Subject: Quadcopter for catching stray drones

Hello,

We guard airfields and open-air events against small drones that stray into closed airspace. We want our own electric quadcopter with a tilting sensor head in the nose and two net pods underneath. It finds the intruder by radar and catches it in a tethered net. We need about 40 a year.

We supply the sensors and pods. The radar is 187 x 120 x 40 mm, 0.82 kg, with four M4 threads at 150 x 80 mm in its back. It sees 120 degrees across, and nothing may stand in that view when it looks level. With it go a spinning lidar (87 mm across, 62 mm high, 0.43 kg) and a depth camera (90 x 25 x 25 mm). The head must look from 25 degrees up to 60 degrees down in flight. Each pod is 295 mm long, weighs 0.55 kg and is gripped at a 40 mm waist. We set the pods before take-off, anywhere from 15 to 35 degrees down.

It should hover for 18 minutes, and also be able to lift 2 kg slung below. Take-off mass with that load must stay under 25 kg, the limit of our permit. It has to pass a 2.3 m door with its propellers on and stand under a shelf at 0.5 m. Crews land in a hurry, so allow for touching down at 1.5 m/s with the slung load.

It works outdoors from -10 to 40 C, in drizzle and on wet grass. Crews must swap batteries without tools. They must be able to stop the motors while the electronics stay live, and to make the whole aircraft dead by hand.

A small sheet-metal and machining shop will build it. They cannot lay up or cut carbon, and our numbers won't pay for moulds. This is a premium product: we'll pay for reliability, but not for tooling.

Regards,
Operations, airfield protection

The designer's answer:

**What the flight and the landing ask**

I set a mass budget of 18.3 kg. Adding up all the pieces gives about 21.0 kg, an estimate until the first aircraft is weighed, so I size for 21.0 kg, or 23.0 kg with the slung load.

- Lift: 23.0 x 9.81 = 226 N. Four rotors at 107 N peak give 428 N, or 1.9 times that.
- Landing: 0.5 x 23 x 1.5² = 26 J goes into the legs. I design for 660 N on a rear foot and 410 N on a front one, to be confirmed by a drop test.

**Keeping the rotors out of the radar's view**

From the radar's near corner, the edge of the 120-degree field passes 0.5 x (625 - 93.5) + 0.866 x 160 = 404 mm from a front motor's axis. A 762 mm propeller reaches 381 mm, so 23 mm remains in plan. That sets the front motors 1,250 mm apart. The rear pair is out of that view and stands 1,010 mm apart. Front arms sweep 15 degrees forward and rear arms 42 degrees back, and all four use the same 570 mm tube.

| Choice | Taken | Alternative | Why it loses |
|---|---|---|---|
| Front motors | 1,250 mm apart | 1,010 mm, as at the rear | field edge passes at 344 mm; the disc cuts 37 mm into it |
| Propellers | 762 mm | 610 mm | ideal hover power rises by 762/610, a quarter |
| | | 889 mm on a 1,411 mm track, filling the door | arm overhang grows from 402 to 485 mm; the same tube bends 1.76 times as far |
| Packs, fore and aft | tail, 259 mm aft | middle | centre of mass moves 4.98 x 259 / 21 = 61 mm further forward |
| Packs, height | standing through the frame | on the deck | 361 + 206 = 567 mm, over the shelf limit |
| Frame | two 2 mm plates, 58 mm apart | one 4 mm plate | two skins joined by shear walls are several hundred times stiffer in bending |

With the packs at the tail, the centre of mass is still about 22 mm ahead of the rotors' centre, and the front rotors carry 5 % more than a quarter each.

**A bonded box with plug-in arms and legs**

Walls 1 mm thick are bonded between the plates as shear webs. All have tabs in both plates except the front wall, which crosses under a hatch and has tabs only below. Where the rear arms enter, folded splash walls stand further in; they carry the shear past the arm and keep spray off the boards. The floor under the electrics has only small holes, grommets and drains.

Each arm is a bought carbon tube, 40 mm outside and 37 mm inside, held in a slit root block and a clamp. Bending at the block's face is 107 x 0.402 = 43 N m. With a section modulus of 1,683 mm³ that is 26 MPa, so stiffness governs, not strength. Bonded sleeves back the tube under the clamps, and dowels keep the motor upright.

The legs are bought carbon tubes, tapered from 20 to 16 mm, and act as the landing spring. At the socket a rear leg sees 660 x 0.262 = 173 N m, or 372 MPa on 464 mm³. That is a high stress for woven tube, and the drop test must prove it.

**Torque at each axis**

- Rotors: direct drive, 2,600 rpm at hover. By the square of speed each then lifts 107 x (2,600/3,700)² = 53 N, 211 N in all, against 206 N of weight. Hover takes 1.7 N m. With the slung load it is about 1.9 N m at the front, against 2.6 N m rated and 3.6 N m peak. Two 6902 bearings carry the shaft, and a screwed retainer takes the thrust.
- Head tilt: radar, lidar and camera lie slightly ahead of the axis. (0.82 x 28 + 0.43 x 18 + 0.08 x 20) kg mm x 9.81 = 0.32 N m, against 0.8 N m rated. A 6902 ball bearing carries the other side. A pin in a curved slot catches the head if power fails.
- Pods: each turns on an 8 mm pin and is locked by a bolt in curved slots, from 14 to 40 degrees down. The lock's grip in a hard landing is to be tested.

**Pieces for forty aircraft without moulds**

| Pieces | Material | Process | What it asks of the shape |
|---|---|---|---|
| Frame plates, flat walls, covers, trays, cheeks | aluminium 6061-T6 | laser | flat; threads come from pressed nuts and posts |
| Motor plates | aluminium 7075-T6 | laser | flat |
| Splash walls, nose bridge, yoke, radar plate, pod clevises | aluminium 5052-H32 | laser and brake | inner bend radius of one thickness |
| Root blocks, clamp halves, leg sockets | aluminium 6061-T6 | milling | open pockets, straight bores |
| Motor bases, bells, bearing housing, trunnion | aluminium 6061-T6 | turning, then milling or drilling | fits that must run true cut in one chucking where possible |
| Motor shafts, hinge pins | stainless steel 303 | turning | steps along one axis |
| Flux rings | mild steel S235 | turning | ring with a stepped bore |
| Knees | aluminium 6061-T6 tube | bending while soft, then hardening to T6 | one bend |
| Hood, lower case, bulkhead, pack liner, pod cradles, saddles | PA12 | powder sintering | thin walls, no draft |
| Circuit boards | FR4 | reflow, varnished | 100 mm square, stacked |

Carbon tubes, legs and propellers are bought finished. So are stators, magnets, speed controllers, packs, tilt actuator, connectors and avionics.

**Power that stops in two stages**

Two 22.2 V, 27 Ah packs in series give 44.4 V and 1,199 Wh. Their semi-solid cells must give 135 A, and 190 A at the peak, as the motors can draw 185 A for seconds. A 125 A fuse and a pull-out isolating key lie between them; pulling the key makes everything dead. The stop switch on the deck opens the motor rail and cuts the feed to tilt and pods; the other electronics stay live. The flight controller can open the motor rail too.

The 24 V rail carries radar 2.1 A, lidar 0.8 A, tilt 1.4 A at peak and pods 0.5 A: 4.8 A of its 5 A. The flight controller has two separate 5 V supplies.

Motor supply and signal leads run inside the arm tubes. The radar's leads arch up to the tilt axis, so tilting only bends them. Pod leads hang in loops.

The flight controller's tray stands on four dampers of 0.8 N/mm. With 0.23 kg on them it swings at √(3,200/0.23)/2π = 19 Hz, well under the rotors' 43 Hz.

**Building it, and getting back in**

Fittings and boards go on the bottom plate first, then nose bridge, arms and walls. The top plate closes and bonds the box. Legs, motors, lower case, pods and head follow. The propellers go on with the key out.

The bonded frame cannot be reopened, so the boards and avionics units come out through hatches, and each leg comes off with one bolt from the deck. For a battery change the crew pulls the key, undoes one thumb screw, slides the hood back and lifts it, then unplugs and unstraps the packs.

**Check against the brief**

| Target | Verdict |
|---|---|
| 18 min hover | to be tested: at 21.0 kg, about 2.9 kW and 1,199 x 0.8 / 2,900 x 60 = 19.8 min with 80 % of the energy used. At the 18.3 kg budget, 2.4 kW gives 24 min. Packs of 22 Ah at the same size and mass hold 977 Wh and would give 16 min at 21.0 kg. For 18 min, hover may take 1.199 x 0.8 / 0.3 = 3.2 kW, enough for about 22.4 kg, so 1.4 kg is left for mass added elsewhere. Denser cells cost more and often give less current, so hover time and peak thrust must be tested with them |
| Lift 2 kg slung | to be tested: 428 N of peak thrust against 226 N of weight, both by estimate |
| Under 25 kg with 2 kg slung | 23.0 kg by estimate; to be weighed |
| 2.3 m door | met: 1,250 + 762 = 2,012 mm |
| 0.5 m shelf | met: 443 mm at the lidar's highest |
| Radar view, level | met across, with 23 mm clear in plan. The lidar and its shelf overhang the radar's face by 13.5 mm just above it, so from its top edge the view is free only atan(3.5/13.5) = 14.5 degrees upward. The brief doesn't give the radar's field in height, and I have yet to ask for it; if it is larger, the lidar must move back. The view upward is to be tested |
| Head 25 up to 60 down | met: the joint runs from 25 up to 60 down, and the stop pin catches it 1.5 degrees past either end |
| Pods 15 to 35 down | met: 14 to 40 |
| 1.5 m/s landing | to be tested: the bottom plate may reach 219 MPa by estimate, against a yield of at least 240. A harder landing calls for inspection |
| -10 to 40 C | to be tested: at 40 C and full load I estimate 131 C in the 24 V converter chip (limit 150) and 79 C at the 12 V sockets (limit 85). At -10 C the packs give less charge, so hover time must be measured there too, and whether they need warming before take-off worked out |
| Drizzle, wet grass | to be tested: shielded from splashes, not sealed; the motors have no seals |
| Battery swap without tools | met |
| Motor stop, full isolation | isolation met; motor stop missed: the stop switch is reached between turning propellers, so the radio stop comes first. A separate receiver with its own hand-held button must open the motor rail even if the flight controller hangs; how to keep it from tripping in flight has to be worked out, and with it what a lost signal does, its supply and its place |
| 40 a year, no moulds, no carbon work | no moulds and no carbon work met: plastic pieces are sintered, and carbon comes cut and drilled. 40 a year isn't shown until the shop's hours for each aircraft are worked out |
| Cost | not costed |

The main open risk is vibration. I estimate the arms' bending modes at 39 to 50 Hz, around the 43 Hz of hover. The bells are balanced, but the first aircraft needs a vibration run before it carries sensors. An arm shaken at its own frequency can crack in flight, so the tubes need a thicker wall, to be worked out so that every mode clears the hover speed, with and without the slung load. That adds mass. A 3 mm wall makes the tube 1.78 times as stiff and adds 0.6 kg in all. It lifts the 39 Hz mode to 52 Hz if all the give is in the tubes, but only to 47 Hz if 30 % of it is in the roots and the frame, and hover with the slung load is at about 45 Hz. So that share has to be measured on a built frame before the wall is chosen.

The model below still has the thin tubes and no separate radio stop. I hold back its release until both are changed.

design.py (build123d, millimetres) builds the pieces and their assembly, and ends with product, the parts list, where each made piece names the folder of its shop programs. Its other words: bodies: what moves as one, the first standing still; joins: how the copies of a body hold; joints: a tree, each at 0 in the pose drawn; holds_by: the pair that keeps a setting, or hand, or load; stops: copies that meet at the end of a range; cables: drawn only; order: each copy with the way it comes from, and how far; show: about six seconds of the product at work; yearly: how many are made in a year; spec: the ratings, loads, sizes and flows of such a product; drives: what moves each axis; tools: tool points with their payload; balances: it walks, flies, swims or balances. Part 1 of 4:

FILE: design.py
"""Quadcopter with a tilting radar head and two net pods. The nose points to -y, the feet stand on z = 0."""
import math
from functools import cache

from build123d import *


# ---------------------------------------------------------------- sizes
CLEAR = {3: 3.4, 4: 4.5, 5: 5.5, 6: 6.6}  # clearance holes
LOOSE = {3: 3.8, 4: 5}  # clearance holes in sintered pieces
CLINCH_HOLE = {3: 4.2, 4: 5.4}
PITCH = {3: 0.5, 4: 0.7, 5: 0.8, 6: 1}
LEAD_IN = 0.5

# Arms. An arm's own x runs outward along the tube, from the motor's axis.
ARM_Z = 330
FRONT_X, REAR_X, MOTOR_Y = 625, 505, 425
FRONT_SWEEP, REAR_SWEEP = 15, 42
TUBE_D, TUBE_BORE, TUBE_TIP, TUBE_END = 40, 37, 40, -530
SLEEVE_D, SLEEVE_BORE, SLEEVE_L, ROOT_SLEEVE_L, SLEEVE_LIP = 36.8, 35, 80, 135, 1
DOWEL_D, DOWEL_SEAT, DOWEL_HOLE, ARM_DOWEL_L, ROOT_DOWEL = 3, 2.97, 3.03, 12, -68
CAP_L, CAP_HOLE, CAP_PLAY = 8, 24, 0.25
CLAMP_W, CLAMP_H, CLAMP_T, CLAMP_GAP, CLAMP_BOLT = 64, 58, 8, 1, 26
POD_CLAMP, INNER_CLAMP, CROSS_PIN = 34, -524, -502
SADDLE_L, SADDLE_W = 19, 18
ROOT_X, ROOT_L, ROOT_WALL, ROOT_CORNER, ROOT_SLIT = -402, 76, 3, 6, 2
ROOT_FACE, ROOT_RING, ROOT_ROOF = 9, 16, 16  # the hollow under the block
EAR_L, EAR_W, EAR_TOP, EAR_SLOPE = 36, 28, 43, 16
EAR_BOLT, RING_BOLT, ROOT_SCREW = (-26, 36), (-64, 24.5), -71.5
TAP_DEPTH = 9
PLATE_T, WALL_T = 2, 1
MOTOR_PLATE, MOTOR_PLATE_HOLE, ESC_PLATE_L = (82, 66), 24, 80
ESC_L, ESC_W, ESC_H, ESC_X = 86, 40, 18, -10
ESC_SCREWS = [(x, y) for x in (0, -46) for y in (-15, 15)]
POD_BOLTS = [(x, y) for x in (POD_CLAMP, -POD_CLAMP) for y in (-CLAMP_BOLT, CLAMP_BOLT)]

# Motor. Its own z starts on the motor plate
MOTOR_D, MOTOR_H, NECK_D, NECK_H, FLANGE_T = 110, 51, 56, 9, 2.5
HUB_D, HUB_TOP, HUB_STEP_D, HUB_BORE, HUB_FLAT = 35.95, 41, 38, 24.5, 17
MOTOR_PCD, PROP_PCD, PILOT_D, PILOT_TOP = 46, 24, 10, 57
BEARING_BORE, BEARING_D, BEARING_W, INNER_RING_D = 15, 28, 7, 19.2  # 6902
TIGHT_SEAT, FREE_SEAT = BEARING_D - 0.02, BEARING_D + 0.01  # N7 and H7
LOWER_BEARING, UPPER_BEARING, WAVE_H, BEARING_SPACER = 6, 34, 0.7, (15.1, 18)
STATOR_D, STATOR_BORE, STATOR_Z, STATOR_H, SLOTS, POLES, AIR_GAP, COIL_HEAD = 101, 36, 27, 10, 36, 42, 0.5, 2.5
RING_BORE, RING_Z, RING_TOP, SKIRT_BORE, SKIRT_TOP, GLUE, CAGE_RIM = 107, 12.5, 41, 108.4, 24, 0.04, 1
BELL_RIM, BELL_UNDER, BELL_SPIGOT, BELL_RECESS, SEAT_D = 50, 47, 3, 104, 32
SHAFT_FLANGE, SHAFT_END, SHAFT_THREAD, SHAFT_PLAY, PRESS = 42, 5.5, 10, 0.01, 0.03
SHAFT_BORE, SHAFT_BORE_L = 6, 36
RETAINER_D, RETAINER_T, RETAINER_RECESS = 19, 4, 1
VENTS, BASE_VENT, BELL_VENT = 6, (40, 17, 20), (37, 18, 14)  # radius, width, angle between the ends
PROP_HUB_D, PROP_HUB_H, PROP_CAP_T = 38, 8, 3
# Blade of a 30 x 10.5 inch propeller: radius, chord, thickness, pitch angle, height of the chord's middle
BLADE = [(12, 28, 7, 0, 4), (20, 28, 7, 0, 4), (34, 31, 6, 4, 4.4), (56, 42, 5.5, 12, 4.6), (80, 58, 5.5, 21, -1.5), (110, 68, 5.5, 21, -3.5), (180, 66, 5, 13.3, 0),
         (260, 54, 4, 9.3, 3), (330, 39, 3, 7.3, 5), (365, 27, 2, 6.6, 6), (381, 12, 1.2, 6.4, 6.5)]
BLADE_HEADING = -29

# Centre frame
FLOOR, CEILING = ARM_Z - CLAMP_H / 2, ARM_Z + CLAMP_H / 2
BELLY, DECK = FLOOR - PLATE_T, CEILING + PLATE_T
WAIST_X, TAIL_X, TAIL_Y, NOSE_Y, WAIST_Y, WING_END, PLATE_R = 101, 106, 322, -445, (-10, -205), -448, 5
TAB_L, TAB_PLAY = 16, 0.5
SIDE_WALL_X, REAR_WALL_X, TAIL_WALL_Y, FRONT_WALL_Y = 97, 102, 318, -335
WAIST_WALL, REAR_WALL, NOSE_WALL, TAIL_WALL, FRONT_WALL = (-220, -15), (106, 316), (-430, -300), (-100, 100), (-95, 95)
WAIST_TABS, REAR_TABS, NOSE_TABS, TAIL_TABS, FRONT_TABS = (-190, -105, -45), (140, 185, 265), (-390, -312), (-84, 84), (-40, 40)
CABLE_PORT, GROMMET_HOLE = (80, 28), 10
TIE_INSIDE, TIE_W, TIE_T, LEAD_TIES, LOOM_TIES = (12, 8.5), 3.6, 1, [(28, -205), (-28, -205)], [(9, -420), (-22, -420)]
LEAD_PAD, LEAD_PAD_Y = (11, 176, 1.5), -138
SPLASH_X, SPLASH_Y, SPLASH_L, SPLASH_TABS = 80, 45.5, 125, (-4, 45.5, 95)
SPLASH_PORT, SPLASH_PORT_AT, SPLASH_HOLE_AT = (35, 23), (44, 321), (1, 341)
ELASTIC_BOND, BOND_LAND = 0.6, 40  # bulkhead and pack liner lie in polyurethane glue, which yields as they grow; lands in the middle set its thickness
BULKHEAD_H, BULKHEAD_FOOT = CLAMP_H - ELASTIC_BOND - 0.3, 5
BULKHEAD_Y, BULKHEAD_T, BULKHEAD_RIB, LOOM_NOTCH, LEAD_NOTCH = -197, 1.6, (130, 2.5), (70, 16), (14, 8)
DRAIN_D, DRAINS = 4, [(s * x, y) for x, y in [(64, 96), (16, -188), (16, -326)] for s in (1, -1)]
EYE_AT, EYE_BORE, EYE_WIRE, EYE_COLLAR, EYE_SHANK, EYE_WASHER = (0, -42), 20, 6, (20, 5), 13, (18, 1.6)
SPACER_D = 6
SPACERS = [(s * x, y) for x, y in [(97, 313), (97, 160), (94, -8), (92, -130), (92, -214), (92, -437)] for s in (1, -1)]
DECK_COVER, DECK_HATCH, DECK_Y = (172, 164), (132, 132), -104
NOSE_COVER, NOSE_HATCH, NOSE_COVER_Y = (192, 152), (152, 120), -354
GASKET_W, GASKET_T, COVER_T, COVER_Z, COVER_POST_D = 4, 5, 1.5, DECK + 3, 7.1  # the covers seat on posts, and squeeze their foam by 40 %
GASKET_Z = (DECK + COVER_Z - GASKET_T) / 2
BOARD_COVER, BOARD_HATCH, BOARD_COVER_Y = (142, 112), (112, 102), 35
BOARD_COVER_SCREWS = [(x, y) for x in (-65, 65) for y in (-42, 42)]
DECK_THUMBS = [(x, y) for x in (-78, 78) for y in (-72, 72)]
NOSE_THUMBS = [(-87, -66), (-87, 66), (87, -56), (87, 66)]  # the front left one stands back, so that the compass goes on one way only
STOP_AT, STOP_D, STOP_NOTCH = (-84, -72), 12, 22
GNSS_AT, ROD_AT, SMA_D, SMA_HOLE = [(-119, 28), (97, -264)], [(88, 2), (-88, 2)], 6.35, 6.5  # SMA bulkhead, 1/4-36
COMPASS, COMPASS_Y, COMPASS_SCREWS = (90, 45, 11), 22, (-35, 35)
COMPASS_SEAL, SEAL_GROOVE, COMPASS_LEADS, PAD_T = (77, 32), 2, 8, 3

# Legs. A leg's own x runs outward, from its foot.
FOOT_X, FRONT_FOOT_Y, REAR_FOOT_Y, FRONT_SPLAY, REAR_SPLAY = 320, -320, 160, 21, 8
LEG_D, LEG_TIP_D, LEG_WALL, LEG_LEAN, FOOT_H = 20, 16, 2, 44, 3
KNEE_D, KNEE_WALL, KNEE_BEND, KNEE_Z, KNEE_L = 18, 1.5, 36, 30, 36
LEG_SHANK, LEG_SPIGOT, LEG_SPIGOT_D, LEG_HOLE = 60, 20, 14.8, 4.2
SOCKET_W, SOCKET_WEB, SOCKET_BORE, SOCKET_DEPTH, SOCKET_WALL = 25, 12, 20.1, 45, 3
SOCKET_BACK, SOCKET_POST, SOCKET_FILLET, LUG_X, LUG_H = -42, -14, 8, 36, 8
TOP_SCREWS, HEEL_SCREW, LUG_SCREWS = [(-37, 0), (-28, 0)], (-37, 0), [(31, -7.5), (31, 7.5)]
BASE_SCREWS = [HEEL_SCREW, *LUG_SCREWS]
LEG_BOLT, LEG_THREAD_Z, LEG_THREAD_L = -19, 45, 11
LEG_REACH = (FLOOR - KNEE_Z) * math.tan(math.radians(LEG_LEAN))

# Rear housing
HOOD_X, HOOD_ROOF_X, HOOD_Y, HOOD_RIDGE_Y, HOOD_SHOULDER, HOOD_TOP, HOOD_TAIL_TOP = 92, 68, (102, 312), 150, 388, 438, 417
HOOD_WALL, HOOD_R, HOOD_FLANGE, HOOD_TOE, HOOD_FLANGE_T = 1.5, 8, 12, 10, 2.5
HOOD_SLIDE, KEYHOLE, HOOD_LOCK, LOCK_TAB = 7, (7.8, 4.8), (0, 325), 20
SHOULDER, SHOULDER_THREAD, CLINCH_SHANK = (4, 4), 7, 0.9
HOOD_SCREWS = [(s * x, y) for x, y in [(97, 125), (97, 210), (97, 290), (45, 97)] for s in (1, -1)]
CASE_X, CASE_Y, CASE_Z, CASE_WALL, CASE_R, CASE_FLANGE_X, CASE_FLANGE_T = 86, (166, 308), 161, 2, 5, 99, 4
BAY_X, BAY_NECK_X, BAY_Y, BAY_Z, BAY_SHOULDER = 65, 48, 104, 176, 276
CASE_SCREWS = [(x, y) for x in (-93, 93) for y in (185, 240, 295)]
PACK, PACK_Y, PACK_GAP = (64, 90, 206), 259, 1
PACK_LOOP = (52, 28)
WELL, LINER_T, LINER_LIP = (140, 94), 1.2, (5, 3.5)  # room for packs that are 2 over size or have swollen by 6 %
TRAY, TRAY_Z, STRAP_W, STRAP_T, STRAP_Y = (162, 88), 168, 20, 1.5, (-22, 22)
PACK_Z = TRAY_Z + PLATE_T + PAD_T - 1  # on a foam pad, which the straps squeeze
TRAY_SCREWS = [(x, y) for x in (-74, 74) for y in (-38, 38)]
PACK_HATCH, LEAD_HATCH = (143, 97), (48, 30, 147)
FUSE, FUSE_AT, FUSE_STUDS, FUSE_SCREWS = (24, 50, 22), (-62, 175), 15, [(0, -19), (0, 19)]
PLUG, PLUG_AT, PLUG_PINS, PLUG_SCREWS, PLUG_PLAY, KEY_X = (30, 15), [(12, 170), (-12, 170)], 8, (-21, 21), 0.6, 84
SOCKET_FLANGE, SOCKET_BELOW, PLUG_H = 2.5, 14, 18
PLUG_NOSE, PLUG_NOSE_L, PLUG_NOSE_PLAY, PLUG_KEY, CONTACT_D = (27, 12), 9, 0.4, 3, 8
COMPUTER, COMPUTER_Z, COMPUTER_SCREWS = (100, 38, 80), 226, [(x, z) for x in (-43, 43) for z in (-29, 29)]
COMPUTER_PORTS, PORT_Y, PORT_DEPTH = {"USB": (-18, 13, 6), "supply": (0, 10, 7), "Ethernet": (18, 14, 10)}, 32, 6  # place and size

# Electrics in the centre frame
VOLTS = 44.4
BOARD, BOARD_Y, BOARD_HOLE, BOARD_R, POWER_T, CONVERTER_T = 100, 36, 3.2, 3, 2, 1.6
BOARD_SCREWS = [(x, y) for x in (-45, 45) for y in (-45, 45)]
LOW_POST, HIGH_POST = 6, 18
POWER_Z = FLOOR + LOW_POST
CONVERTER_Z = POWER_Z + POWER_T + HIGH_POST
ARM_SOCKETS = [(28, -50, -90), (-28, -50, -90), (-50, 0, 180), (50, 0, 0)]  # on the board's edge, and the way they face
SOCKET_PINS, SOCKET_INSET, SOCKET_HOLE, SOCKET_REACH, SOCKET_H = 3.6, 13.4, 2.7, 10, 8.2  # XT60PW
TERMINALS, TERMINAL_W, TERMINAL_H, TERMINAL_THREAD, TERMINAL_NOTCH = [(12, 41), (-12, 41)], 13, 9, 7, (38, 16)
LUG_W, LUG_T, LUG_L, LUG_BARREL = 10, 2, 21, 7.5
PRESS_HOLE, PRESS_PIN, PRESS_PINS = 1.5, 1.13, [(2.54 * i, 2.54 * j) for i in (0, -1, 1, -2, 2) for j in (0, -1, 1, -2, 2)]
FEEDS = {"payload": (-7, -50, -90), "A": (-50, -26, 180), "B": (50, -26, 0)}  # at the same places on both boards
POWER_EDGE, CONVERTER_STOP = {**FEEDS, "link": (9, -50, -90), "stop": (-50, -13.5, 180)}, (-32, -50, -90)
LINK_PEGS, STOP_PEGS = [(2.7, 0, 2.8)], [(3.2, -1.25, 1.7), (3.2, 1.25, 1.7)]  # from the edge, aside, diameter
OUTLET_AT = {"lidar": (-25, 42), "radar": (-35, 42), "computer": (25, 42), "switch": (35, 42), "radio": (-27, -16), "controller A": (-16, -16), "controller B": (26, -15),
             "tilt": (-21, -43), "right pod": (8, -43), "left pod": (19, -43), "arming": (32, -43)}  # upright, under the hatch
AVIONICS, AVIONICS_T, AVIONICS_Y, DAMPER_D, DAMPER_H = (118, 130), 1.5, -128, 16, 12
AVIONICS_Z = FLOOR + DAMPER_H + AVIONICS_T
DAMPERS = [(x, y) for x in (-48, 48) for y in (-58, 58)]
# Units on the tray: width, length, height, place
UNITS = {"Flight controller": (44, 80, 22, 0, 0), "Data radio": (30, 57, 13, -42, 22), "Control receiver": (26, 36, 12, -42, -26),
         "Ethernet switch": (34, 45, 14, 42, 26), "Lidar interface": (30, 42, 16, 42, -22)}
UNIT_SCREW, UNIT_FLOOR = 6, 3  # from each end, and under the head
# Their latching sockets, JST GH: place on the lid, and pins
GH_PITCH, GH_ENDS, GH_W, GH_DEPTH = 1.25, 3.25, 4.25, 4
UNIT_SOCKETS = {
    "Flight controller": {"rear right": (-13, 34, 3), "rear left": (13, 34, 3), "supply A": (-13, 25, 2), "link": (0, 25, 6), "supply B": (13, 25, 2),
                          "right pod": (-13, 16, 4), "radio": (0, 16, 5), "left pod": (13, 16, 4), "tilt": (0, -16, 4),
                          "receiver": (-13, -25, 5), "satellite": (0, -25, 8), "switch": (13, -25, 4), "front right": (-13, -34, 3), "front left": (13, -34, 3)},
    "Data radio": {"right rod": (-7, 13, 1), "left rod": (7, 13, 1), "supply": (7, 3, 2), "controller": (0, -10, 5)},
    "Control receiver": {"whip": (0, 4, 1), "controller": (0, -4, 5)},
    "Ethernet switch": {"supply": (-8, 9, 3), "computer": (8, 9, 8), "controller": (-8, 0, 4), "radar": (-8, -9, 8), "lidar": (8, -9, 8)},
    "Lidar interface": {"supply": (0, 7.5, 7), "switch": (0, 0, 8), "lidar": (0, -7.5, 14)},
}

# Sensor head. Its own origin is on the tilt axis, and it looks along -y.
TILT_Y, TILT_Z, TILT, TILT_UP, TILT_DOWN = -537, 325, 10, 25, 60
RADAR, RADAR_BACK, RADAR_Z, RADOME_T = (187, 40, 120), -8, -24, 15
RADAR_SCREWS = [(x, z) for x in (-75, 75) for z in (RADAR_Z - 40, RADAR_Z + 40)]
RADAR_SOCKETS = [(-20, -36), (20, -36)]  # supply and Ethernet
LIDAR_D, LIDAR_WINDOW_D, LIDAR_Y, LIDAR_BASE_H, LIDAR_WINDOW_H, LIDAR_CAP_H = 87, 76, -18, 24, 33, 5
LIDAR_SCREWS, LIDAR_DOWELS = [(x, LIDAR_Y + y) for x in (-22, 22) for y in (-22, 22)], [(-32, LIDAR_Y), (30, LIDAR_Y)]
CAMERA, CAMERA_Z, CAMERA_SCREWS, CAMERA_THREAD, CAMERA_PLUG = (90, 25, 25), -101, (-22.5, 22.5), 3.5, 30
YOKE_X, YOKE_T, SHELF_Z, YOKE_Y, YOKE_FOOT = 97.5, 2.5, 42, (-34, 26), -80
YOKE_SCREWS = [(9, -48), (9, -72)]
DRUM_D, DRUM_L, DRUM_PCD, OUTPUT_D, OUTPUT_PCD, DRUM_PILOT, PILOT_HOLE = 52, 26, 34, 30, 22, 10, 10.3
TRUNNION_T, TRUNNION_COLLAR, HOUSING_MOUTH, HOUSING_THROAT = 4, 11, 46, 23
STOP_PIN_D, STOP_PIN_L, STOP_SEAT, STOP_R, STOP_SLOT = 6, 28, 5.97, 19.5, 7
CHEEK_X, CHEEK_T, CHEEK_Y, CHEEK_H = YOKE_X + DRUM_L, 4, -356, 44
CHEEK_SCREWS = [(-372, 329), (-405, 329)]
BRIDGE_Y, BRIDGE_TOP, BRIDGE_T, GUSSET_Z = (-428, -350), 343, 3, 323
BRIDGE_SCREWS = [(x, y) for x in (-92, 92) for y in (-421, -357)]

# Net pods. A pod's own origin is on its hinge pin, and it looks along -y.
POD_X, POD_Y, POD_Z, POD_DIP, POD_RANGE, POD_ROLL = 78, -165, 280, 14, (14, 40), 8  # at the upper stop a pod still looks under the sensor head
CLEVIS_W, CLEVIS_T, CLEVIS_R, LOCK_R, LOCK_SLOT = 56, 2.5, 26, 18, 5.8
LOCK_BOLT_D, LOCK_BORE, LOCK_WASHER = 5, 5.3, (12, 1.1)
CLEVIS_SCREWS = [(x, y) for x in (-10, 10) for y in (-16, 16)]
PIN_D, PIN_PLAY, PIN_FLOAT, PIN_HEAD, CLIP_D, CLIP_T = 8, 0.05, 0.5, (12, 2), 6, 0.7  # groove for DIN 6799
BUSH_D, BUSH_L, BUSH_FLANGE, TONGUE_W, LOCK_SLEEVE_D = 10, 8, 15, 50.2, 12
BUSH_SEAT, SLEEVE_SEAT = BUSH_D - 0.03, LOCK_SLEEVE_D - 0.08  # the clevis keeps bushes and sleeve in
BARREL_Z, BARREL_WAIST, BARREL_D, BARREL_END, CRADLE_Y, CRADLE_GAP = -84, 40, 52, 87, (-50, 14), 1
CAP_FLANGE = 7
CRADLE_SCREWS = [(x, y) for x in (-24, 24) for y in (-40, 4)]
NET_HEAD_Y, NET_LID_Y, NET_LID, TAIL_SOCKET = -80, -200, 100, 8
POD_LEAD_HOLE = (POD_X, -26)

UP = (Align.CENTER, Align.CENTER, Align.MIN)
DOWN = (Align.CENTER, Align.CENTER, Align.MAX)


# ---------------------------------------------------------------- places
def sin(angle):
    return math.sin(math.radians(angle))


def cos(angle):
    return math.cos(math.radians(angle))


def circle_of(diameter, count=4, start=45):
    return [(diameter / 2 * cos(start + k * 360 / count), diameter / 2 * sin(start + k * 360 / count)) for k in range(count)]


def spot(place, x=0, y=0, z=0):
    return (place * Pos(x, y, z)).position


def plan(place, x=0, y=0):
    return tuple(spot(place, x, y))[:2]


def moved(points, x=0, y=0):
    return [(a + x, b + y) for a, b in points]


# Front left, front right, rear right, rear left
CORNERS = ["front left", "front right", "rear right", "rear left"]
CLOCKWISE = [True, False, True, False]
ARM_HEADINGS = [-FRONT_SWEEP, 180 + FRONT_SWEEP, 180 - REAR_SWEEP, REAR_SWEEP]
ARMS = [Pos(x, y, ARM_Z) * Rot(0, 0, a) for (x, y), a in zip([(FRONT_X, -MOTOR_Y), (-FRONT_X, -MOTOR_Y), (-REAR_X, MOTOR_Y), (REAR_X, MOTOR_Y)], ARM_HEADINGS)]
MOTORS = [arm * Pos(0, 0, DECK - ARM_Z) for arm in ARMS]
ROTORS = [motor * Rot(0, 0, BLADE_HEADING - a) for motor, a in zip(MOTORS, ARM_HEADINGS)]
ROOTS = [arm * Pos(ROOT_X, 0, 0) for arm in ARMS]
FORWARD = [1, -1, -1, 1]  # 1 where an arm's own -y lies toward the nose
LEGS = [Pos(FOOT_X, FRONT_FOOT_Y) * Rot(0, 0, -FRONT_SPLAY), Pos(-FOOT_X, FRONT_FOOT_Y) * Rot(0, 0, 180 + FRONT_SPLAY),
        Pos(-FOOT_X, REAR_FOOT_Y) * Rot(0, 0, 180 - REAR_SPLAY), Pos(FOOT_X, REAR_FOOT_Y) * Rot(0, 0, REAR_SPLAY)]
SOCKETS = [leg * Pos(-LEG_REACH, 0, FLOOR) for leg in LEGS]
LEAN = Rot(0, -LEG_LEAN, 0)
HEAD = Pos(0, TILT_Y, TILT_Z) * Rot(-TILT, 0, 0)
HINGES = [Pos(s * POD_X, POD_Y, POD_Z) for s in (1, -1)]
PODS = [hinge * Rot(POD_DIP, 0, 0) for hinge in HINGES]
FLIP = Rot(180, 0, 0)
TO_X, FROM_X, TO_Y, FROM_Y = Rot(0, 90, 0), Rot(0, -90, 0), Rot(-90, 0, 0), Rot(90, 0, 0)  # z turned to +x, -x, +y, -y
SIDES = [(1, TO_X), (-1, FROM_X)]
ARM_BOLTS = [(INNER_CLAMP, -CLAMP_BOLT), (INNER_CLAMP, CLAMP_BOLT), (CROSS_PIN, 0)]
ROOT_SCREWS = [plan(root, ROOT_SCREW, y) for root in ROOTS for y in (-CLAMP_BOLT, CLAMP_BOLT)]
BELLY_SCREWS, DECK_SCREWS = (ROOT_SCREWS + [plan(socket, x, y) for socket in SOCKETS for x, y in screws] for screws in (BASE_SCREWS, TOP_SCREWS))
LEG_BOLTS = [plan(socket, LEG_BOLT) for socket in SOCKETS]
THUMBS = moved(DECK_THUMBS, y=DECK_Y) + moved(NOSE_THUMBS, y=NOSE_COVER_Y)
CLEVIS_NUTS = [plan(hinge, x, y) for hinge in HINGES for x, y in CLEVIS_SCREWS]
UNIT_SCREWS = [(x, y + s * (length / 2 - UNIT_SCREW)) for _, length, _, x, y in UNITS.values() for s in (-1, 1)]
PLUG_NUTS = [(x, y + k) for x, y in PLUG_AT for k in PLUG_SCREWS]
DECK_NUTS, COVER_POSTS = HOOD_SCREWS + PLUG_NUTS, THUMBS + moved(BOARD_COVER_SCREWS, y=BOARD_COVER_Y)
# The packs' two sockets face opposite ways, so that either pack in either socket stands in series with the other
BATTERY_SOCKETS = [*[Pos(x, y, DECK) * Rot(0, 0, turn) for (x, y), turn in zip(PLUG_AT, (90, -90))], Pos(KEY_X, TAIL_WALL_Y + WALL_T / 2, ARM_Z) * TO_Y * Rot(0, 0, 90)]
PHASE_LOOPS, PHASE_ASIDE, PHASE_TIE = (-88, -102, -102, -102), 25, (15, 4)  # where the phase leads stand out beside each arm


# ---------------------------------------------------------------- sketches that several pieces share
def section(*corners):
    """A half section (radius, height), ready to be turned about z."""
    with BuildSketch(Plane.XZ) as sketch:
        Polygon(*corners, align=None)
    return sketch.sketch


def holes(points, diameter):
    with BuildSketch() as sketch:
        with Locations(*points):
            Circle(diameter / 2)
    return sketch.sketch


def bores(plane, points, diameter):
    return plane * holes(points, diameter)


def vents(radius, width, angle):
    with BuildSketch() as sketch:
        for k in range(VENTS):
            with BuildLine(mode=Mode.PRIVATE) as line:
                CenterArc((0, 0), radius, k * 360 / VENTS - angle / 2, angle)
            SlotArc(line.wire(), width)
    return sketch.sketch


def channel(width, height, thickness):
    """Section across x of a channel bent from sheet: its back lies on z = 0, and the inner radius is one thickness."""
    with BuildSketch() as sketch:
        with Locations((0, height)):
            RectangleRounded(width, 2 * height, 2 * thickness)
            RectangleRounded(width - 2 * thickness, 2 * (height - thickness), thickness, mode=Mode.SUBTRACT)
        Rectangle(width, height, align=(Align.CENTER, Align.MIN), mode=Mode.INTERSECT)
    return sketch.sketch


def tie_slots(ties):
    with BuildSketch() as sketch:
        with Locations(*[(x + s * (TIE_INSIDE[0] / 2 + TIE_T), y) for x, y in ties for s in (1, -1)]):
            RectangleRounded(2 * TIE_T + 0.5, TIE_W + 1.4, 0.5)
    return sketch.sketch


def gasket(opening):
    with BuildSketch() as sketch:
        RectangleRounded(opening[0] + 2 * GASKET_W, opening[1] + 2 * GASKET_W, 5 + GASKET_W)
        RectangleRounded(*opening, 5, mode=Mode.SUBTRACT)
    return sketch.sketch


def frame_plate(block_screws, nose_tabs, front_tabs=()):
    """Outline, slots and holes that the top and the bottom plate have in common."""
    front, rear, side = ARMS[0], ARMS[3], CLAMP_W / 2
    rear_tip, front_tip = plan(rear, WING_END, side), plan(front, WING_END, -side)
    half = [(TAIL_X, TAIL_Y), (TAIL_X, rear_tip[1] - (rear_tip[0] - TAIL_X) * sin(REAR_SWEEP) / cos(REAR_SWEEP)), rear_tip, plan(rear, WING_END, -side),
            (WAIST_X, WAIST_Y[0]), (WAIST_X, WAIST_Y[1]), plan(front, WING_END, side), front_tip,
            (WAIST_X, front_tip[1] + (front_tip[0] - WAIST_X) * sin(FRONT_SWEEP) / cos(FRONT_SWEEP)), (WAIST_X, NOSE_Y)]
    with BuildSketch() as sketch:
        Polygon(*[(-x, y) for x, y in half], *half[::-1], align=None)
        fillet(sketch.vertices(), PLATE_R)
        sides = [(SIDE_WALL_X, WAIST_TABS + nose_tabs), (SPLASH_X + WALL_T / 2, SPLASH_TABS), (REAR_WALL_X, REAR_TABS)]
        with Locations(*[(s * x, y) for x, tabs in sides for y in tabs for s in (1, -1)]):
            Rectangle(WALL_T + TAB_PLAY, TAB_L + TAB_PLAY, mode=Mode.SUBTRACT)
        with Locations(*[(x, y) for y, tabs in [(TAIL_WALL_Y, TAIL_TABS), (FRONT_WALL_Y, front_tabs)] for x in tabs]):
            Rectangle(TAB_L + TAB_PLAY, WALL_T + TAB_PLAY, mode=Mode.SUBTRACT)
        add(holes(SPACERS, CLEAR[3]), mode=Mode.SUBTRACT)
        add(holes(block_screws + [plan(arm, x, y) for arm in ARMS for x, y in ARM_BOLTS], CLEAR[4]), mode=Mode.SUBTRACT)
    return sketch.sketch


def wall(span, tabs):
    """A wall between the plates, with a tab into each at every one of tabs."""
    with BuildSketch() as sketch:
        with Locations((sum(span) / 2, 0)):
            Rectangle(span[1] - span[0], CLAMP_H)
        with Locations(*[(x, 0) for x in tabs]):
            Rectangle(TAB_L, DECK - BELLY)
    return sketch.sketch


def cover(size, screws):
    with BuildSketch() as sketch:
        RectangleRounded(*size, 8)
        add(holes(screws, CLEAR[4]), mode=Mode.SUBTRACT)
    return sketch.sketch


def lock_tab():
    """From the hood's back to round its thumb screw, on hood and deck alike."""
    with BuildSketch() as sketch:
        with Locations(HOOD_LOCK):
            Circle(LOCK_TAB / 2)
            Rectangle(LOCK_TAB, HOOD_LOCK[1] - HOOD_Y[1] + HOOD_WALL, align=(Align.CENTER, Align.MAX))
    return sketch.sketch


# ---------------------------------------------------------------- centre frame
def make_top_plate():
    with BuildPart() as part:
        with BuildSketch():
            add(frame_plate(DECK_SCREWS + LEG_BOLTS, NOSE_TABS))
            add(lock_tab())
            add(holes([HOOD_LOCK], CLINCH_HOLE[4]), mode=Mode.SUBTRACT)
            for size, y in [(DECK_HATCH, DECK_Y), (NOSE_HATCH, NOSE_COVER_Y), (BOARD_HATCH, BOARD_COVER_Y), (PACK_HATCH, PACK_Y)]:
                with Locations((0, y)):
                    RectangleRounded(*size, 5, mode=Mode.SUBTRACT)
            with Locations(FUSE_AT, (-FUSE_AT[0], FUSE_AT[1])):  # the way to the fuse, and for air
                RectangleRounded(44, 54, 10, mode=Mode.SUBTRACT)
            with Locations(*PLUG_AT):
                RectangleRounded(PLUG[1] + PLUG_PLAY, PLUG[0] + PLUG_PLAY, 1, mode=Mode.SUBTRACT)
            add(holes(DECK_NUTS, CLINCH_HOLE[3]), mode=Mode.SUBTRACT)
            add(holes(COVER_POSTS, COVER_POST_D), mode=Mode.SUBTRACT)
            add(holes(GNSS_AT, SMA_HOLE), mode=Mode.SUBTRACT)
            add(holes([STOP_AT], STOP_D + 0.3), mode=Mode.SUBTRACT)
        extrude(amount=PLATE_T)
    return part.part


def make_bottom_plate():
    with BuildPart() as part:
        with BuildSketch():
            add(frame_plate(BELLY_SCREWS, NOSE_TABS[1:], FRONT_TABS))
            # Ways for packs, leads and air into the lower case, and a window in the open nose; under the electrics the floor is shut
            for size, y in [(PACK_HATCH, PACK_Y), (LEAD_HATCH[:2], LEAD_HATCH[2]), ((84, 26), 187), ((136, 78), -388)]:
                with Locations((0, y)):
                    RectangleRounded(*size, 5, mode=Mode.SUBTRACT)
            for socket in SOCKETS:
                with Locations(Pos(0, 0, -FLOOR) * socket * Pos(1, 0)):
                    SlotOverall(LEG_D / cos(LEG_LEAN) + 5, LEG_D + 2, mode=Mode.SUBTRACT)
            add(holes(moved(BOARD_SCREWS, y=BOARD_Y), CLINCH_HOLE[3]), mode=Mode.SUBTRACT)
            add(holes(CASE_SCREWS + CLEVIS_NUTS, CLINCH_HOLE[4]), mode=Mode.SUBTRACT)
            add(holes(moved(DAMPERS, y=AVIONICS_Y) + moved(FUSE_SCREWS, *FUSE_AT), CLEAR[3]), mode=Mode.SUBTRACT)
            add(tie_slots(LEAD_TIES), mode=Mode.SUBTRACT)
            add(holes(BRIDGE_SCREWS, CLEAR[4]), mode=Mode.SUBTRACT)
            add(holes([EYE_AT], CLEAR[6]), mode=Mode.SUBTRACT)
            add(holes(DRAINS, DRAIN_D), mode=Mode.SUBTRACT)
            add(holes(ROD_AT, SMA_HOLE), mode=Mode.SUBTRACT)
            add(holes([(s * POD_LEAD_HOLE[0], POD_LEAD_HOLE[1]) for s in (1, -1)], GROMMET_HOLE), mode=Mode.SUBTRACT)
        extrude(amount=PLATE_T)
    return part.part


def make_waist_wall():
    with BuildPart() as part:
        extrude(wall(WAIST_WALL, WAIST_TABS), amount=WALL_T)
    return part.part


def make_rear_wall():
    with BuildPart() as part:
        extrude(wall(REAR_WALL, REAR_TABS), amount=WALL_T)
    return part.part


def make_tail_wall():
    with BuildPart() as part:
        with BuildSketch():
            add(wall(TAIL_WALL, TAIL_TABS))
            with Locations((KEY_X, 0)):  # for the socket of the isolating key
                RectangleRounded(PLUG[1] + PLUG_PLAY, PLUG[0] + PLUG_PLAY, 1, mode=Mode.SUBTRACT)
            add(holes([(KEY_X, y) for y in PLUG_SCREWS], CLINCH_HOLE[3]), mode=Mode.SUBTRACT)
        extrude(amount=WALL_T)
    return part.part


def make_left_splash_wall():
    """It stands back in the open side, from the waist wall to the rear wall: it carries the frame's shear past the rear arm, and keeps the rotor's spray off the boards.
    The origin is in the middle of its inner face, and its own x runs aft."""
    front, rear = (x - WALL_T - SPLASH_X for x in (SIDE_WALL_X, REAR_WALL_X))
    with BuildPart() as part:
        extrude(Plane.XZ * channel(SPLASH_L, rear, WALL_T), amount=CLAMP_H / 2, both=True)
        with Locations((-SPLASH_L / 2, 0, front)):  # the front flange is the shorter
            Box(4 * WALL_T, CLAMP_H, rear, align=UP, mode=Mode.SUBTRACT)
        with Locations(*[(y - SPLASH_Y, 0) for y in SPLASH_TABS]):
            Box(TAB_L, DECK - BELLY, WALL_T, align=UP)
        with BuildSketch():  # for the grommet round the arm's leads, and for a switch or an antenna
            with Locations(*moved([SPLASH_PORT_AT], -SPLASH_Y, -ARM_Z)):
                SlotOverall(*SPLASH_PORT)
            add(holes(moved([SPLASH_HOLE_AT], -SPLASH_Y, -ARM_Z), SMA_HOLE))
        extrude(amount=WALL_T, mode=Mode.SUBTRACT)
    return part.part


def make_right_splash_wall():
    with BuildPart() as part:
        add(make_left_splash_wall())
        mirror(about=Plane.YZ, mode=Mode.REPLACE)
    return part.part


def make_bulkhead():
    """It shuts the electrics' bay off from the open roots of the front arms; the leads are laid in its notches."""
    wide = 2 * (SIDE_WALL_X - WALL_T)
    with BuildPart() as part:
        Box(wide, BULKHEAD_T, BULKHEAD_H, align=UP)
        with Locations((0, 0, 0), (0, 0, BULKHEAD_H - BULKHEAD_T)):  # bonding flanges
            Box(wide, BULKHEAD_FOOT, BULKHEAD_T, align=UP)
        Box(BOND_LAND, BULKHEAD_FOOT, ELASTIC_BOND, align=DOWN)
        with Locations((0, 0, BULKHEAD_H - LOOM_NOTCH[1])):  # a rib carries the upper flange past the notch, and the loom lies on it
            Box(BULKHEAD_RIB[0], BULKHEAD_FOOT, BULKHEAD_RIB[1], align=DOWN)
        with BuildSketch(Plane.XZ):
            with Locations((0, BULKHEAD_H)):
                RectangleRounded(LOOM_NOTCH[0], 2 * LOOM_NOTCH[1], 3)
            with Locations(*[(x, 0) for x, _ in LEAD_TIES]):
                RectangleRounded(LEAD_NOTCH[0], 2 * LEAD_NOTCH[1], 3)
        extrude(amount=BULKHEAD_FOOT, both=True, mode=Mode.SUBTRACT)
    return part.part


def make_lead_pad():
    """Keeps a front arm's supply leads off the floor."""
    with BuildPart() as part:
        with BuildSketch():
            RectangleRounded(*LEAD_PAD[:2], 2)
        extrude(amount=LEAD_PAD[2])
    return part.part


def make_load_eye():
    """The origin is in the face of its collar."""
    radius = (EYE_BORE + EYE_WIRE) / 2
    with BuildPart() as part:
        Cylinder(EYE_COLLAR[0] / 2, EYE_COLLAR[1], align=UP)
        Cylinder(6 / 2, EYE_SHANK, align=DOWN)
        with Locations(Pos(0, 0, EYE_COLLAR[1] + radius - 1) * TO_X):
            Torus(radius, EYE_WIRE / 2)
    return part.part


def make_front_wall():
    """It crosses under the nose hatch, so it has tabs only below."""
    with BuildPart() as part:
        with BuildSketch():
            add(wall(FRONT_WALL, FRONT_TABS))
            with Locations((0, CLAMP_H / 2)):
                Rectangle(2 * WAIST_X, PLATE_T, align=(Align.CENTER, Align.MIN), mode=Mode.SUBTRACT)
            SlotOverall(*CABLE_PORT, mode=Mode.SUBTRACT)
        extrude(amount=WALL_T)
    return part.part


def make_nose_wall():
    """A gusset that reaches forward over the nose bridge."""
    low, over = -CLAMP_H / 2 - PLATE_T, GUSSET_Z - ARM_Z
    with BuildPart() as part:
        with BuildSketch():
            add(wall(NOSE_WALL, NOSE_TABS))
            Polygon((NOSE_WALL[0], low), (BRIDGE_Y[1] + 4, low), (BRIDGE_Y[1] + 4, over), (NOSE_WALL[0], CLAMP_H / 2 - 8), align=None, mode=Mode.SUBTRACT)
        extrude(amount=WALL_T)
    return part.part


def make_spacer():
    with BuildPart() as part:
        Cylinder(SPACER_D / 2, CLAMP_H, align=UP)
        chamfer(part.edges().filter_by(GeomType.CIRCLE), 0.3)
        Cylinder(3 / 2, TAP_DEPTH, align=UP, mode=Mode.SUBTRACT)
        with Locations((0, 0, CLAMP_H)):
            Cylinder(3 / 2, TAP_DEPTH, align=DOWN, mode=Mode.SUBTRACT)
    return part.part


def make_deck_cover():
    with BuildPart() as part:
        with BuildSketch():
            add(cover(DECK_COVER, DECK_THUMBS))
            with Locations((STOP_AT[0] - STOP_NOTCH / 2, STOP_AT[1] - DECK_Y)):
                SlotCenterToCenter(STOP_NOTCH, STOP_NOTCH, mode=Mode.SUBTRACT)
        extrude(amount=COVER_T)
    return part.part


def make_deck_gasket():
    with BuildPart() as part:
        extrude(gasket(DECK_HATCH), amount=GASKET_T)
    return part.part


def make_nose_cover():
    with BuildPart() as part:
        with BuildSketch():
            add(cover(NOSE_COVER, NOSE_THUMBS))
            add(holes([(x, COMPASS_Y) for x in COMPASS_SCREWS], CLEAR[3]), mode=Mode.SUBTRACT)
            with Locations((0, COMPASS_Y + COMPASS_LEADS)):  # the receiver's leads, inside its seal
                SlotOverall(44, 12, mode=Mode.SUBTRACT)
        extrude(amount=COVER_T)
    return part.part


def make_nose_gasket():
    with BuildPart() as part:
        extrude(gasket(NOSE_HATCH), amount=GASKET_T)
    return part.part


def make_board_cover():
    """Both boards come out under it."""
    with BuildPart() as part:
        extrude(cover(BOARD_COVER, BOARD_COVER_SCREWS), amount=COVER_T)
    return part.part


def make_board_gasket():
    with BuildPart() as part:
        extrude(gasket(BOARD_HATCH), amount=GASKET_T)
    return part.part


# ---------------------------------------------------------------- arms
def make_arm_tube():
    with BuildPart() as part:
        with BuildSketch(Plane.YZ.offset(TUBE_END)):
            Circle(TUBE_D / 2)
            Circle(TUBE_BORE / 2, mode=Mode.SUBTRACT)
        extrude(amount=TUBE_TIP - TUBE_END)
        extrude(holes([(CROSS_PIN, 0)], CLEAR[4]), amount=TUBE_D, both=True, mode=Mode.SUBTRACT)
        # Two dowels clock the motor's mount to the root block; all three holes are drilled in one jig
        extrude(holes([(-POD_CLAMP, 0)], DOWEL_HOLE), amount=TUBE_D, mode=Mode.SUBTRACT)
        extrude(bores(Plane.XZ, [(ROOT_X + ROOT_DOWEL, 0)], DOWEL_HOLE), amount=-TUBE_D, mode=Mode.SUBTRACT)
    return part.part


def sleeve_section(length):
    r, inner, lip = SLEEVE_D / 2, SLEEVE_BORE / 2, TUBE_D / 2 - 0.25
    return section((inner, -SLEEVE_LIP), (lip, -SLEEVE_LIP), (lip, 0), (r, 0), (r, length - LEAD_IN), (r - LEAD_IN, length), (inner, length))


def make_tube_sleeve():
    """Bonded into a tube's tip, under the motor's clamps."""
    with BuildPart() as part:
        revolve(sleeve_section(SLEEVE_L), Axis.Z)
        extrude(bores(Plane.YZ, [(0, TUBE_TIP + POD_CLAMP)], CLEAR[3]), amount=TUBE_D, mode=Mode.SUBTRACT)
    return part.part


def make_root_sleeve():
    """Bonded into a tube's inner end; it backs the inner clamp and both rings of the root block, and ends beyond the block's face."""
    with BuildPart() as part:
        revolve(sleeve_section(ROOT_SLEEVE_L), Axis.Z)
        extrude(bores(Plane.YZ, [(0, CROSS_PIN - TUBE_END)], CLEAR[4]), amount=TUBE_D, both=True, mode=Mode.SUBTRACT)
        extrude(bores(Plane.XZ, [(0, ROOT_X + ROOT_DOWEL - TUBE_END)], CLEAR[3]), amount=-TUBE_D, mode=Mode.SUBTRACT)
    return part.part


def make_end_cap():
    """Guards the leads at each end of a tube."""
    r = SLEEVE_BORE / 2 - CAP_PLAY
    with BuildPart() as part:
        revolve(section((CAP_HOLE / 2, -1.5), (r + 1, -1.5), (r + 1, 0), (r, 0), (r, CAP_L - LEAD_IN), (r - LEAD_IN, CAP_L), (r - 2, CAP_L), (CAP_HOLE / 2, 1.5)), Axis.Z)
    return part.part


def make_clamp_half():
    with BuildPart() as part:
        with BuildSketch(Plane.YZ):
            with Locations((0, CLAMP_GAP / 2)):
                Rectangle(CLAMP_W, (CLAMP_H - CLAMP_GAP) / 2, align=(Align.CENTER, Align.MIN))
            Circle(TUBE_D / 2, mode=Mode.SUBTRACT)
        extrude(amount=CLAMP_T / 2, both=True)
        extrude(holes([(0, -CLAMP_BOLT), (0, CLAMP_BOLT)], CLEAR[4]), amount=CLAMP_H, mode=Mode.SUBTRACT)
        extrude(holes([(0, 0)], DOWEL_SEAT), amount=CLAMP_H, mode=Mode.SUBTRACT)  # one half on each arm takes a dowel
    return part.part


def make_saddle():
    with BuildPart() as part:
        with BuildSketch(Plane.YZ):
            Rectangle(SADDLE_W, CLAMP_H / 2, align=(Align.CENTER, Align.MIN))
            Circle(TUBE_D / 2, mode=Mode.SUBTRACT)
        extrude(amount=SADDLE_L / 2, both=True)
        extrude(holes([(0, 0)], CLEAR[4]), amount=CLAMP_H, mode=Mode.SUBTRACT)
    return part.part


def make_root_block():
    """Two slit rings between side walls; the ear's bolt takes 3 N m. The origin is on the tube's axis, in the outer face."""
    top, hollow_w = CLAMP_H / 2, CLAMP_W - 2 * ROOT_WALL
    with BuildPart() as part:
        Box(ROOT_L, CLAMP_W, CLAMP_H, align=(Align.MAX, Align.CENTER, Align.CENTER))
        with BuildSketch(Plane.XZ):
            Polygon((0, top), (-EAR_SLOPE, EAR_TOP), (-EAR_L, EAR_TOP), (-EAR_L, top), align=None)
        extrude(amount=EAR_W / 2, both=True)
        for start, z, depth in [(ROOT_FACE, ROOT_ROOF, -top - ROOT_ROOF), (EAR_L, ROOT_ROOF, top - ROOT_ROOF)]:
            with BuildSketch(Plane.XY.offset(z)):
                with Locations((-start, 0)):
                    RectangleRounded(ROOT_L - ROOT_RING - start, hollow_w, ROOT_CORNER, align=(Align.MAX, Align.CENTER))
            extrude(amount=depth, mode=Mode.SUBTRACT)
        extrude(bores(Plane.YZ, [(0, 0)], TUBE_D), amount=-ROOT_L, mode=Mode.SUBTRACT)
        with Locations(Plane.YZ):
            Cone(TUBE_D / 2, TUBE_D / 2 + LEAD_IN, LEAD_IN, align=DOWN, mode=Mode.SUBTRACT)
        # The slit runs through the whole top, and through the bottom of the inner ring
        Box(ROOT_L, ROOT_SLIT, EAR_TOP, align=(Align.MAX, Align.CENTER, Align.MIN), mode=Mode.SUBTRACT)
        with Locations((-ROOT_L, 0, 0)):
            Box(ROOT_RING, ROOT_SLIT, CLAMP_H, align=(Align.MIN, Align.CENTER, Align.CENTER), mode=Mode.SUBTRACT)
        extrude(bores(Plane.XZ, [EAR_BOLT], CLEAR[6]), amount=CLAMP_W, both=True, mode=Mode.SUBTRACT)
        extrude(bores(Plane.XZ, [(RING_BOLT[0], s * RING_BOLT[1]) for s in (1, -1)], CLEAR[4]), amount=CLAMP_W, both=True, mode=Mode.SUBTRACT)
        extrude(bores(Plane.XZ, [(ROOT_DOWEL, 0)], DOWEL_SEAT), amount=-CLAMP_W, mode=Mode.SUBTRACT)
        for s in (1, -1):
            extrude(bores(Plane.XY.offset(s * top), [(ROOT_SCREW, -CLAMP_BOLT), (ROOT_SCREW, CLAMP_BOLT)], 4), amount=-s * TAP_DEPTH, mode=Mode.SUBTRACT)
    return part.part


def make_motor_plate():
    with BuildPart() as part:
        with BuildSketch():
            RectangleRounded(*MOTOR_PLATE, 4)
            Circle(MOTOR_PLATE_HOLE / 2, mode=Mode.SUBTRACT)
            add(holes(circle_of(MOTOR_PCD), CLEAR[4]), mode=Mode.SUBTRACT)
            add(holes(POD_BOLTS, CLINCH_HOLE[4]), mode=Mode.SUBTRACT)
        extrude(amount=PLATE_T)
    return part.part


def make_controller_plate():
    with BuildPart() as part:
        with BuildSketch() as sketch:
            Rectangle(ESC_PLATE_L, CLAMP_W)
            with Locations((ESC_X, 0)):
                Rectangle(ESC_L, ESC_W)
            fillet(sketch.vertices(), 4)
            with Locations((-17, 0), (17, 0)):
                RectangleRounded(22, 36, 6, mode=Mode.SUBTRACT)
            add(holes(POD_BOLTS, CLEAR[4]), mode=Mode.SUBTRACT)
            add(holes(ESC_SCREWS, CLEAR[3]), mode=Mode.SUBTRACT)
        extrude(amount=PLATE_T)
    return part.part

def make_speed_controller():
    """Potted in a finned case; the origin is on its mounting face."""
    with BuildPart() as part:
        with Locations((ESC_X, 0, 0)):
            Box(ESC_L, ESC_W, ESC_H, align=DOWN)
        chamfer(part.edges().filter_by(Axis.Y).group_by(Axis.Z)[0], 4)
        with Locations(*[(ESC_X + 6 * k, 0, -ESC_H) for k in range(-6, 7)]):
            Box(3, ESC_W, 2.5, align=UP, mode=Mode.SUBTRACT)
        extrude(holes(ESC_SCREWS, 3), amount=-6, mode=Mode.SUBTRACT)
    return part.part


# ---------------------------------------------------------------- motors
def make_motor_base():
    """The lower bearing is pressed in; the upper one floats on a wave washer. A flat on the hub takes the stator's torque."""
    seat, free, bore, hub, c = TIGHT_SEAT / 2, FREE_SEAT / 2, HUB_BORE / 2, HUB_D / 2, LEAD_IN
    lower, upper, flange = LOWER_BEARING + BEARING_W, UPPER_BEARING - WAVE_H, NECK_H + FLANGE_T
    with BuildPart() as part:
        revolve(section((seat + c, 0), (NECK_D / 2, 0), (NECK_D / 2, NECK_H), (MOTOR_D / 2 - 0.5, NECK_H), (MOTOR_D / 2 - 0.5, flange), (HUB_STEP_D / 2, flange),
                        (HUB_STEP_D / 2, STATOR_Z), (hub, STATOR_Z), (hub, HUB_TOP - c), (hub - c, HUB_TOP), (free + c, HUB_TOP), (free, HUB_TOP - c),
                        (free, upper), (bore, upper), (bore, lower), (seat, lower), (seat, c)), Axis.Z)
        with Locations((HUB_FLAT, 0, STATOR_Z)):
            Box(HUB_D, HUB_D, HUB_TOP, align=(Align.MIN, Align.CENTER, Align.MIN), mode=Mode.SUBTRACT)
        extrude(vents(*BASE_VENT), amount=flange, mode=Mode.SUBTRACT)
        extrude(holes(circle_of(MOTOR_PCD), 4), amount=flange, mode=Mode.SUBTRACT)
    return part.part


def make_stator():
    """Laminations on a spoked ring (255 g), with a coil on each tooth (105 g of copper)."""
    r = STATOR_D / 2
    with BuildPart() as part:
        with BuildSketch():
            Circle(36)
            Circle(32, mode=Mode.SUBTRACT)
            with PolarLocations(26.5, 6):
                Rectangle(14, 4)
            Circle(STATOR_BORE / 2 + 3)
            Circle(STATOR_BORE / 2, mode=Mode.SUBTRACT)
            with Locations((HUB_FLAT + STATOR_BORE - HUB_D, 0)):
                Rectangle(2, 14, align=(Align.MIN, Align.CENTER))
            with PolarLocations(42, SLOTS):
                Rectangle(14, 3)
            with PolarLocations(r - 1, SLOTS):
                Rectangle(2, 7)
            Circle(r, mode=Mode.INTERSECT)
        extrude(amount=STATOR_H)
        with Locations((0, 0, STATOR_H / 2)):
            with PolarLocations(42.5, SLOTS):
                Box(11, 6, STATOR_H + 2 * COIL_HEAD)
    return part.part


def make_magnet_set():
    """Magnets in a thin cage, which stops on the bell's spigot."""
    with BuildPart() as part:
        with BuildSketch():
            Circle((RING_BORE - GLUE) / 2)
            Circle(STATOR_D / 2 + AIR_GAP, mode=Mode.SUBTRACT)
        extrude(amount=STATOR_H + 2 * CAGE_RIM)
        with Locations((0, 0, CAGE_RIM)):
            with PolarLocations(RING_BORE / 2 - 2, POLES):
                Box(3, 1.4, STATOR_H, align=UP, mode=Mode.SUBTRACT)
    return part.part


def make_flux_ring():
    """Below the magnets it is only a thin skirt."""
    skirt, seat, r = SKIRT_BORE / 2, RING_BORE / 2, MOTOR_D / 2
    with BuildPart() as part:
        revolve(section((skirt, RING_Z), (r, RING_Z), (r, RING_TOP), (seat, RING_TOP), (seat, SKIRT_TOP + 2 * LEAD_IN), (skirt, SKIRT_TOP)), Axis.Z)
    return part.part


def make_motor_bell():
    """With shaft, flux ring and magnets it is balanced to G6.3 (5 g mm), by epoxy putty inside its rim."""
    spigot, low, r, c = (RING_BORE - GLUE) / 2, RING_TOP - BELL_SPIGOT, MOTOR_D / 2, LEAD_IN
    with BuildPart() as part:
        revolve(section((PILOT_D / 2 + c, BELL_UNDER), (BELL_RECESS / 2, BELL_UNDER), (BELL_RECESS / 2, low), (spigot - c, low), (spigot, low + c), (spigot, RING_TOP),
                        (r, RING_TOP), (r, BELL_RIM - 1), (r - 1, BELL_RIM), (SEAT_D / 2, MOTOR_H), (PILOT_D / 2, MOTOR_H), (PILOT_D / 2, BELL_UNDER + c)), Axis.Z)
        extrude(vents(*BELL_VENT), amount=MOTOR_H, mode=Mode.SUBTRACT)
        extrude(holes(circle_of(PROP_PCD), CLEAR[3]), amount=MOTOR_H, mode=Mode.SUBTRACT)
    return part.part


def make_motor_shaft():
    """The propeller's screws go into its flange; its pilot is pressed into the bell, and centres the propeller.
    The plain journal runs in the upper bearing 24 before the magnets reach the stator, and so guides the bell on."""
    journal, seat, pilot, bore = (BEARING_BORE - SHAFT_PLAY) / 2, (PILOT_D + PRESS) / 2, PILOT_D / 2 - 0.05, SHAFT_BORE / 2
    collar, floor, c = UPPER_BEARING + BEARING_W, PILOT_TOP - SHAFT_BORE_L, LEAD_IN
    with BuildPart() as part:
        revolve(section((2.5, SHAFT_END), (journal - c, SHAFT_END), (journal, SHAFT_END + c), (journal, collar), (RETAINER_D / 2, collar), (RETAINER_D / 2, SHAFT_FLANGE),
                        (SEAT_D / 2, SHAFT_FLANGE), (SEAT_D / 2, BELL_UNDER), (seat, BELL_UNDER), (seat, MOTOR_H - c), (pilot, MOTOR_H), (pilot, PILOT_TOP - c),
                        (pilot - c, PILOT_TOP), (bore, PILOT_TOP), (bore, floor), (0, floor), (0, SHAFT_END + SHAFT_THREAD), (2.5, SHAFT_END + SHAFT_THREAD)), Axis.Z)
        extrude(holes(circle_of(PROP_PCD), 3), amount=MOTOR_H, mode=Mode.SUBTRACT)
    return part.part


def make_bearing_spacer():
    """Stands between the two inner rings."""
    return make_ring(*BEARING_SPACER, UPPER_BEARING - LOWER_BEARING - BEARING_W)


def make_retainer():
    """It stays clear of the shaft's end, so that its screw (2 N m) clamps both inner rings and the spacer against the shaft's collar."""
    low, recess, floor = LOWER_BEARING - RETAINER_T, BEARING_BORE / 2 + 0.25, LOWER_BEARING - RETAINER_RECESS
    with BuildPart() as part:
        revolve(section((CLEAR[5] / 2, low), (RETAINER_D / 2 - LEAD_IN, low), (RETAINER_D / 2, low + LEAD_IN), (RETAINER_D / 2, LOWER_BEARING),
                        (recess, LOWER_BEARING), (recess, floor), (CLEAR[5] / 2, floor)), Axis.Z)
    return part.part


def make_hub_cap():
    with BuildPart() as part:
        Cylinder(SEAT_D / 2, PROP_CAP_T, align=UP)
        extrude(holes(circle_of(PROP_PCD), CLEAR[3]), amount=PROP_CAP_T, mode=Mode.SUBTRACT)
    return part.part


def aerofoil(radius, chord, thickness, angle, height):
    """A section of a blade that lies along x and moves toward +y."""
    camber = 0.03 * chord if angle > 10 or radius > 100 else 0
    def face(side):
        return [(chord * (0.5 - t), 4 * camber * t * (1 - t) + side * thickness * 1.3 * math.sqrt(t) * (1 - t)) for t in (0.04, 0.15, 0.35, 0.6, 0.85)]
    with BuildSketch(Plane.YZ.offset(radius)) as sketch:
        with BuildLine(Pos(0, height) * Rot(0, 0, angle)):
            Spline((-chord / 2, 0.2), *face(1)[::-1], (chord / 2, 0), *face(-1), (-chord / 2, -0.2))
            Line((-chord / 2, -0.2), (-chord / 2, 0.2))
        make_face()
    return sketch.sketch


@cache
def make_propeller_ccw():
    with BuildPart(mode=Mode.PRIVATE) as blade:
        loft([aerofoil(*row) for row in BLADE])
    with BuildPart() as part:
        Cylinder(PROP_HUB_D / 2, PROP_HUB_H, align=UP)
        with PolarLocations(0, 2):
            add(blade.part)
        extrude(holes([(0, 0)], PILOT_D), amount=PROP_HUB_H, mode=Mode.SUBTRACT)
        extrude(holes(circle_of(PROP_PCD), CLEAR[3]), amount=PROP_HUB_H, mode=Mode.SUBTRACT)
    return part.part


def make_propeller_cw():
    with BuildPart() as part:
        add(make_propeller_ccw())
        mirror(about=Plane.XZ, mode=Mode.REPLACE)
    return part.part


# ---------------------------------------------------------------- legs
def make_leg():
    """A tapered carbon tube, which is the landing spring. Its own z runs up its axis, from where that leaves the socket."""
    root, tip, spigot, taper = LEG_D / 2, LEG_TIP_D / 2, LEG_SPIGOT_D / 2, SOCKET_DEPTH - LEG_SHANK
    shoulder = KNEE_L - LEG_REACH / sin(LEG_LEAN)
    end = shoulder - LEG_SPIGOT
    with BuildPart() as part:
        revolve(section((tip - LEG_WALL, end), (spigot - LEAD_IN, end), (spigot, end + LEAD_IN), (spigot, shoulder), (tip, shoulder), (root, taper), (root, SOCKET_DEPTH - LEAD_IN),
                        (root - LEAD_IN, SOCKET_DEPTH), (root - LEG_WALL, SOCKET_DEPTH), (root - LEG_WALL, taper), (tip - LEG_WALL, shoulder)), Axis.Z)
        with Locations(LEAN.inverse() * Pos(LEG_BOLT, 0, -LEG_BOLT * cos(LEG_LEAN) / sin(LEG_LEAN))):  # for the tip of the leg's bolt
            Cylinder(LEG_HOLE / 2, CLAMP_H, align=UP, mode=Mode.SUBTRACT)
    return part.part


def make_knee():
    with BuildPart() as part:
        with BuildLine(Plane.XZ):
            FilletPolyline((0, FOOT_H), (0, KNEE_Z), (-KNEE_L * sin(LEG_LEAN), KNEE_Z + KNEE_L * cos(LEG_LEAN)), radius=KNEE_BEND)
        with BuildSketch(Plane.XY.offset(FOOT_H)):
            Circle(KNEE_D / 2)
            Circle(KNEE_D / 2 - KNEE_WALL, mode=Mode.SUBTRACT)
        sweep()
    return part.part


def socket_profile():
    slope, toe = sin(LEG_LEAN) / cos(LEG_LEAN), (SOCKET_BORE / 2 + SOCKET_WALL) / cos(LEG_LEAN)
    with BuildSketch() as sketch:
        slant = [(toe - LUG_H * slope, LUG_H), (SOCKET_POST, (toe - SOCKET_POST) / slope)]
        Polygon((SOCKET_BACK, 0), (LUG_X, 0), (LUG_X, LUG_H), *slant, (SOCKET_POST, CLAMP_H), (SOCKET_BACK, CLAMP_H), align=None)
        fillet([sketch.vertices().sort_by_distance(corner)[0] for corner in slant], SOCKET_FILLET)
    return sketch.sketch


def socket_barrel():
    """The band along the leg and out over the lug, in which the socket has its full width."""
    with BuildSketch() as sketch:
        with Locations(Rot(0, 0, LEG_LEAN) * Pos(0, SOCKET_DEPTH + SOCKET_WALL)):
            RectangleRounded(SOCKET_BORE + 2 * SOCKET_WALL, SOCKET_DEPTH + LEG_D, SOCKET_WALL, align=(Align.CENTER, Align.MAX))
        with Locations((0, LUG_H)):
            Rectangle(LUG_X, LUG_H + 2 * LEG_D, align=(Align.MIN, Align.MAX))
        fillet(sketch.vertices().filter_by_position(Axis.Y, LUG_H - 1, LUG_H + 1).sort_by(Axis.X)[0], SOCKET_FILLET)
    return sketch.sketch
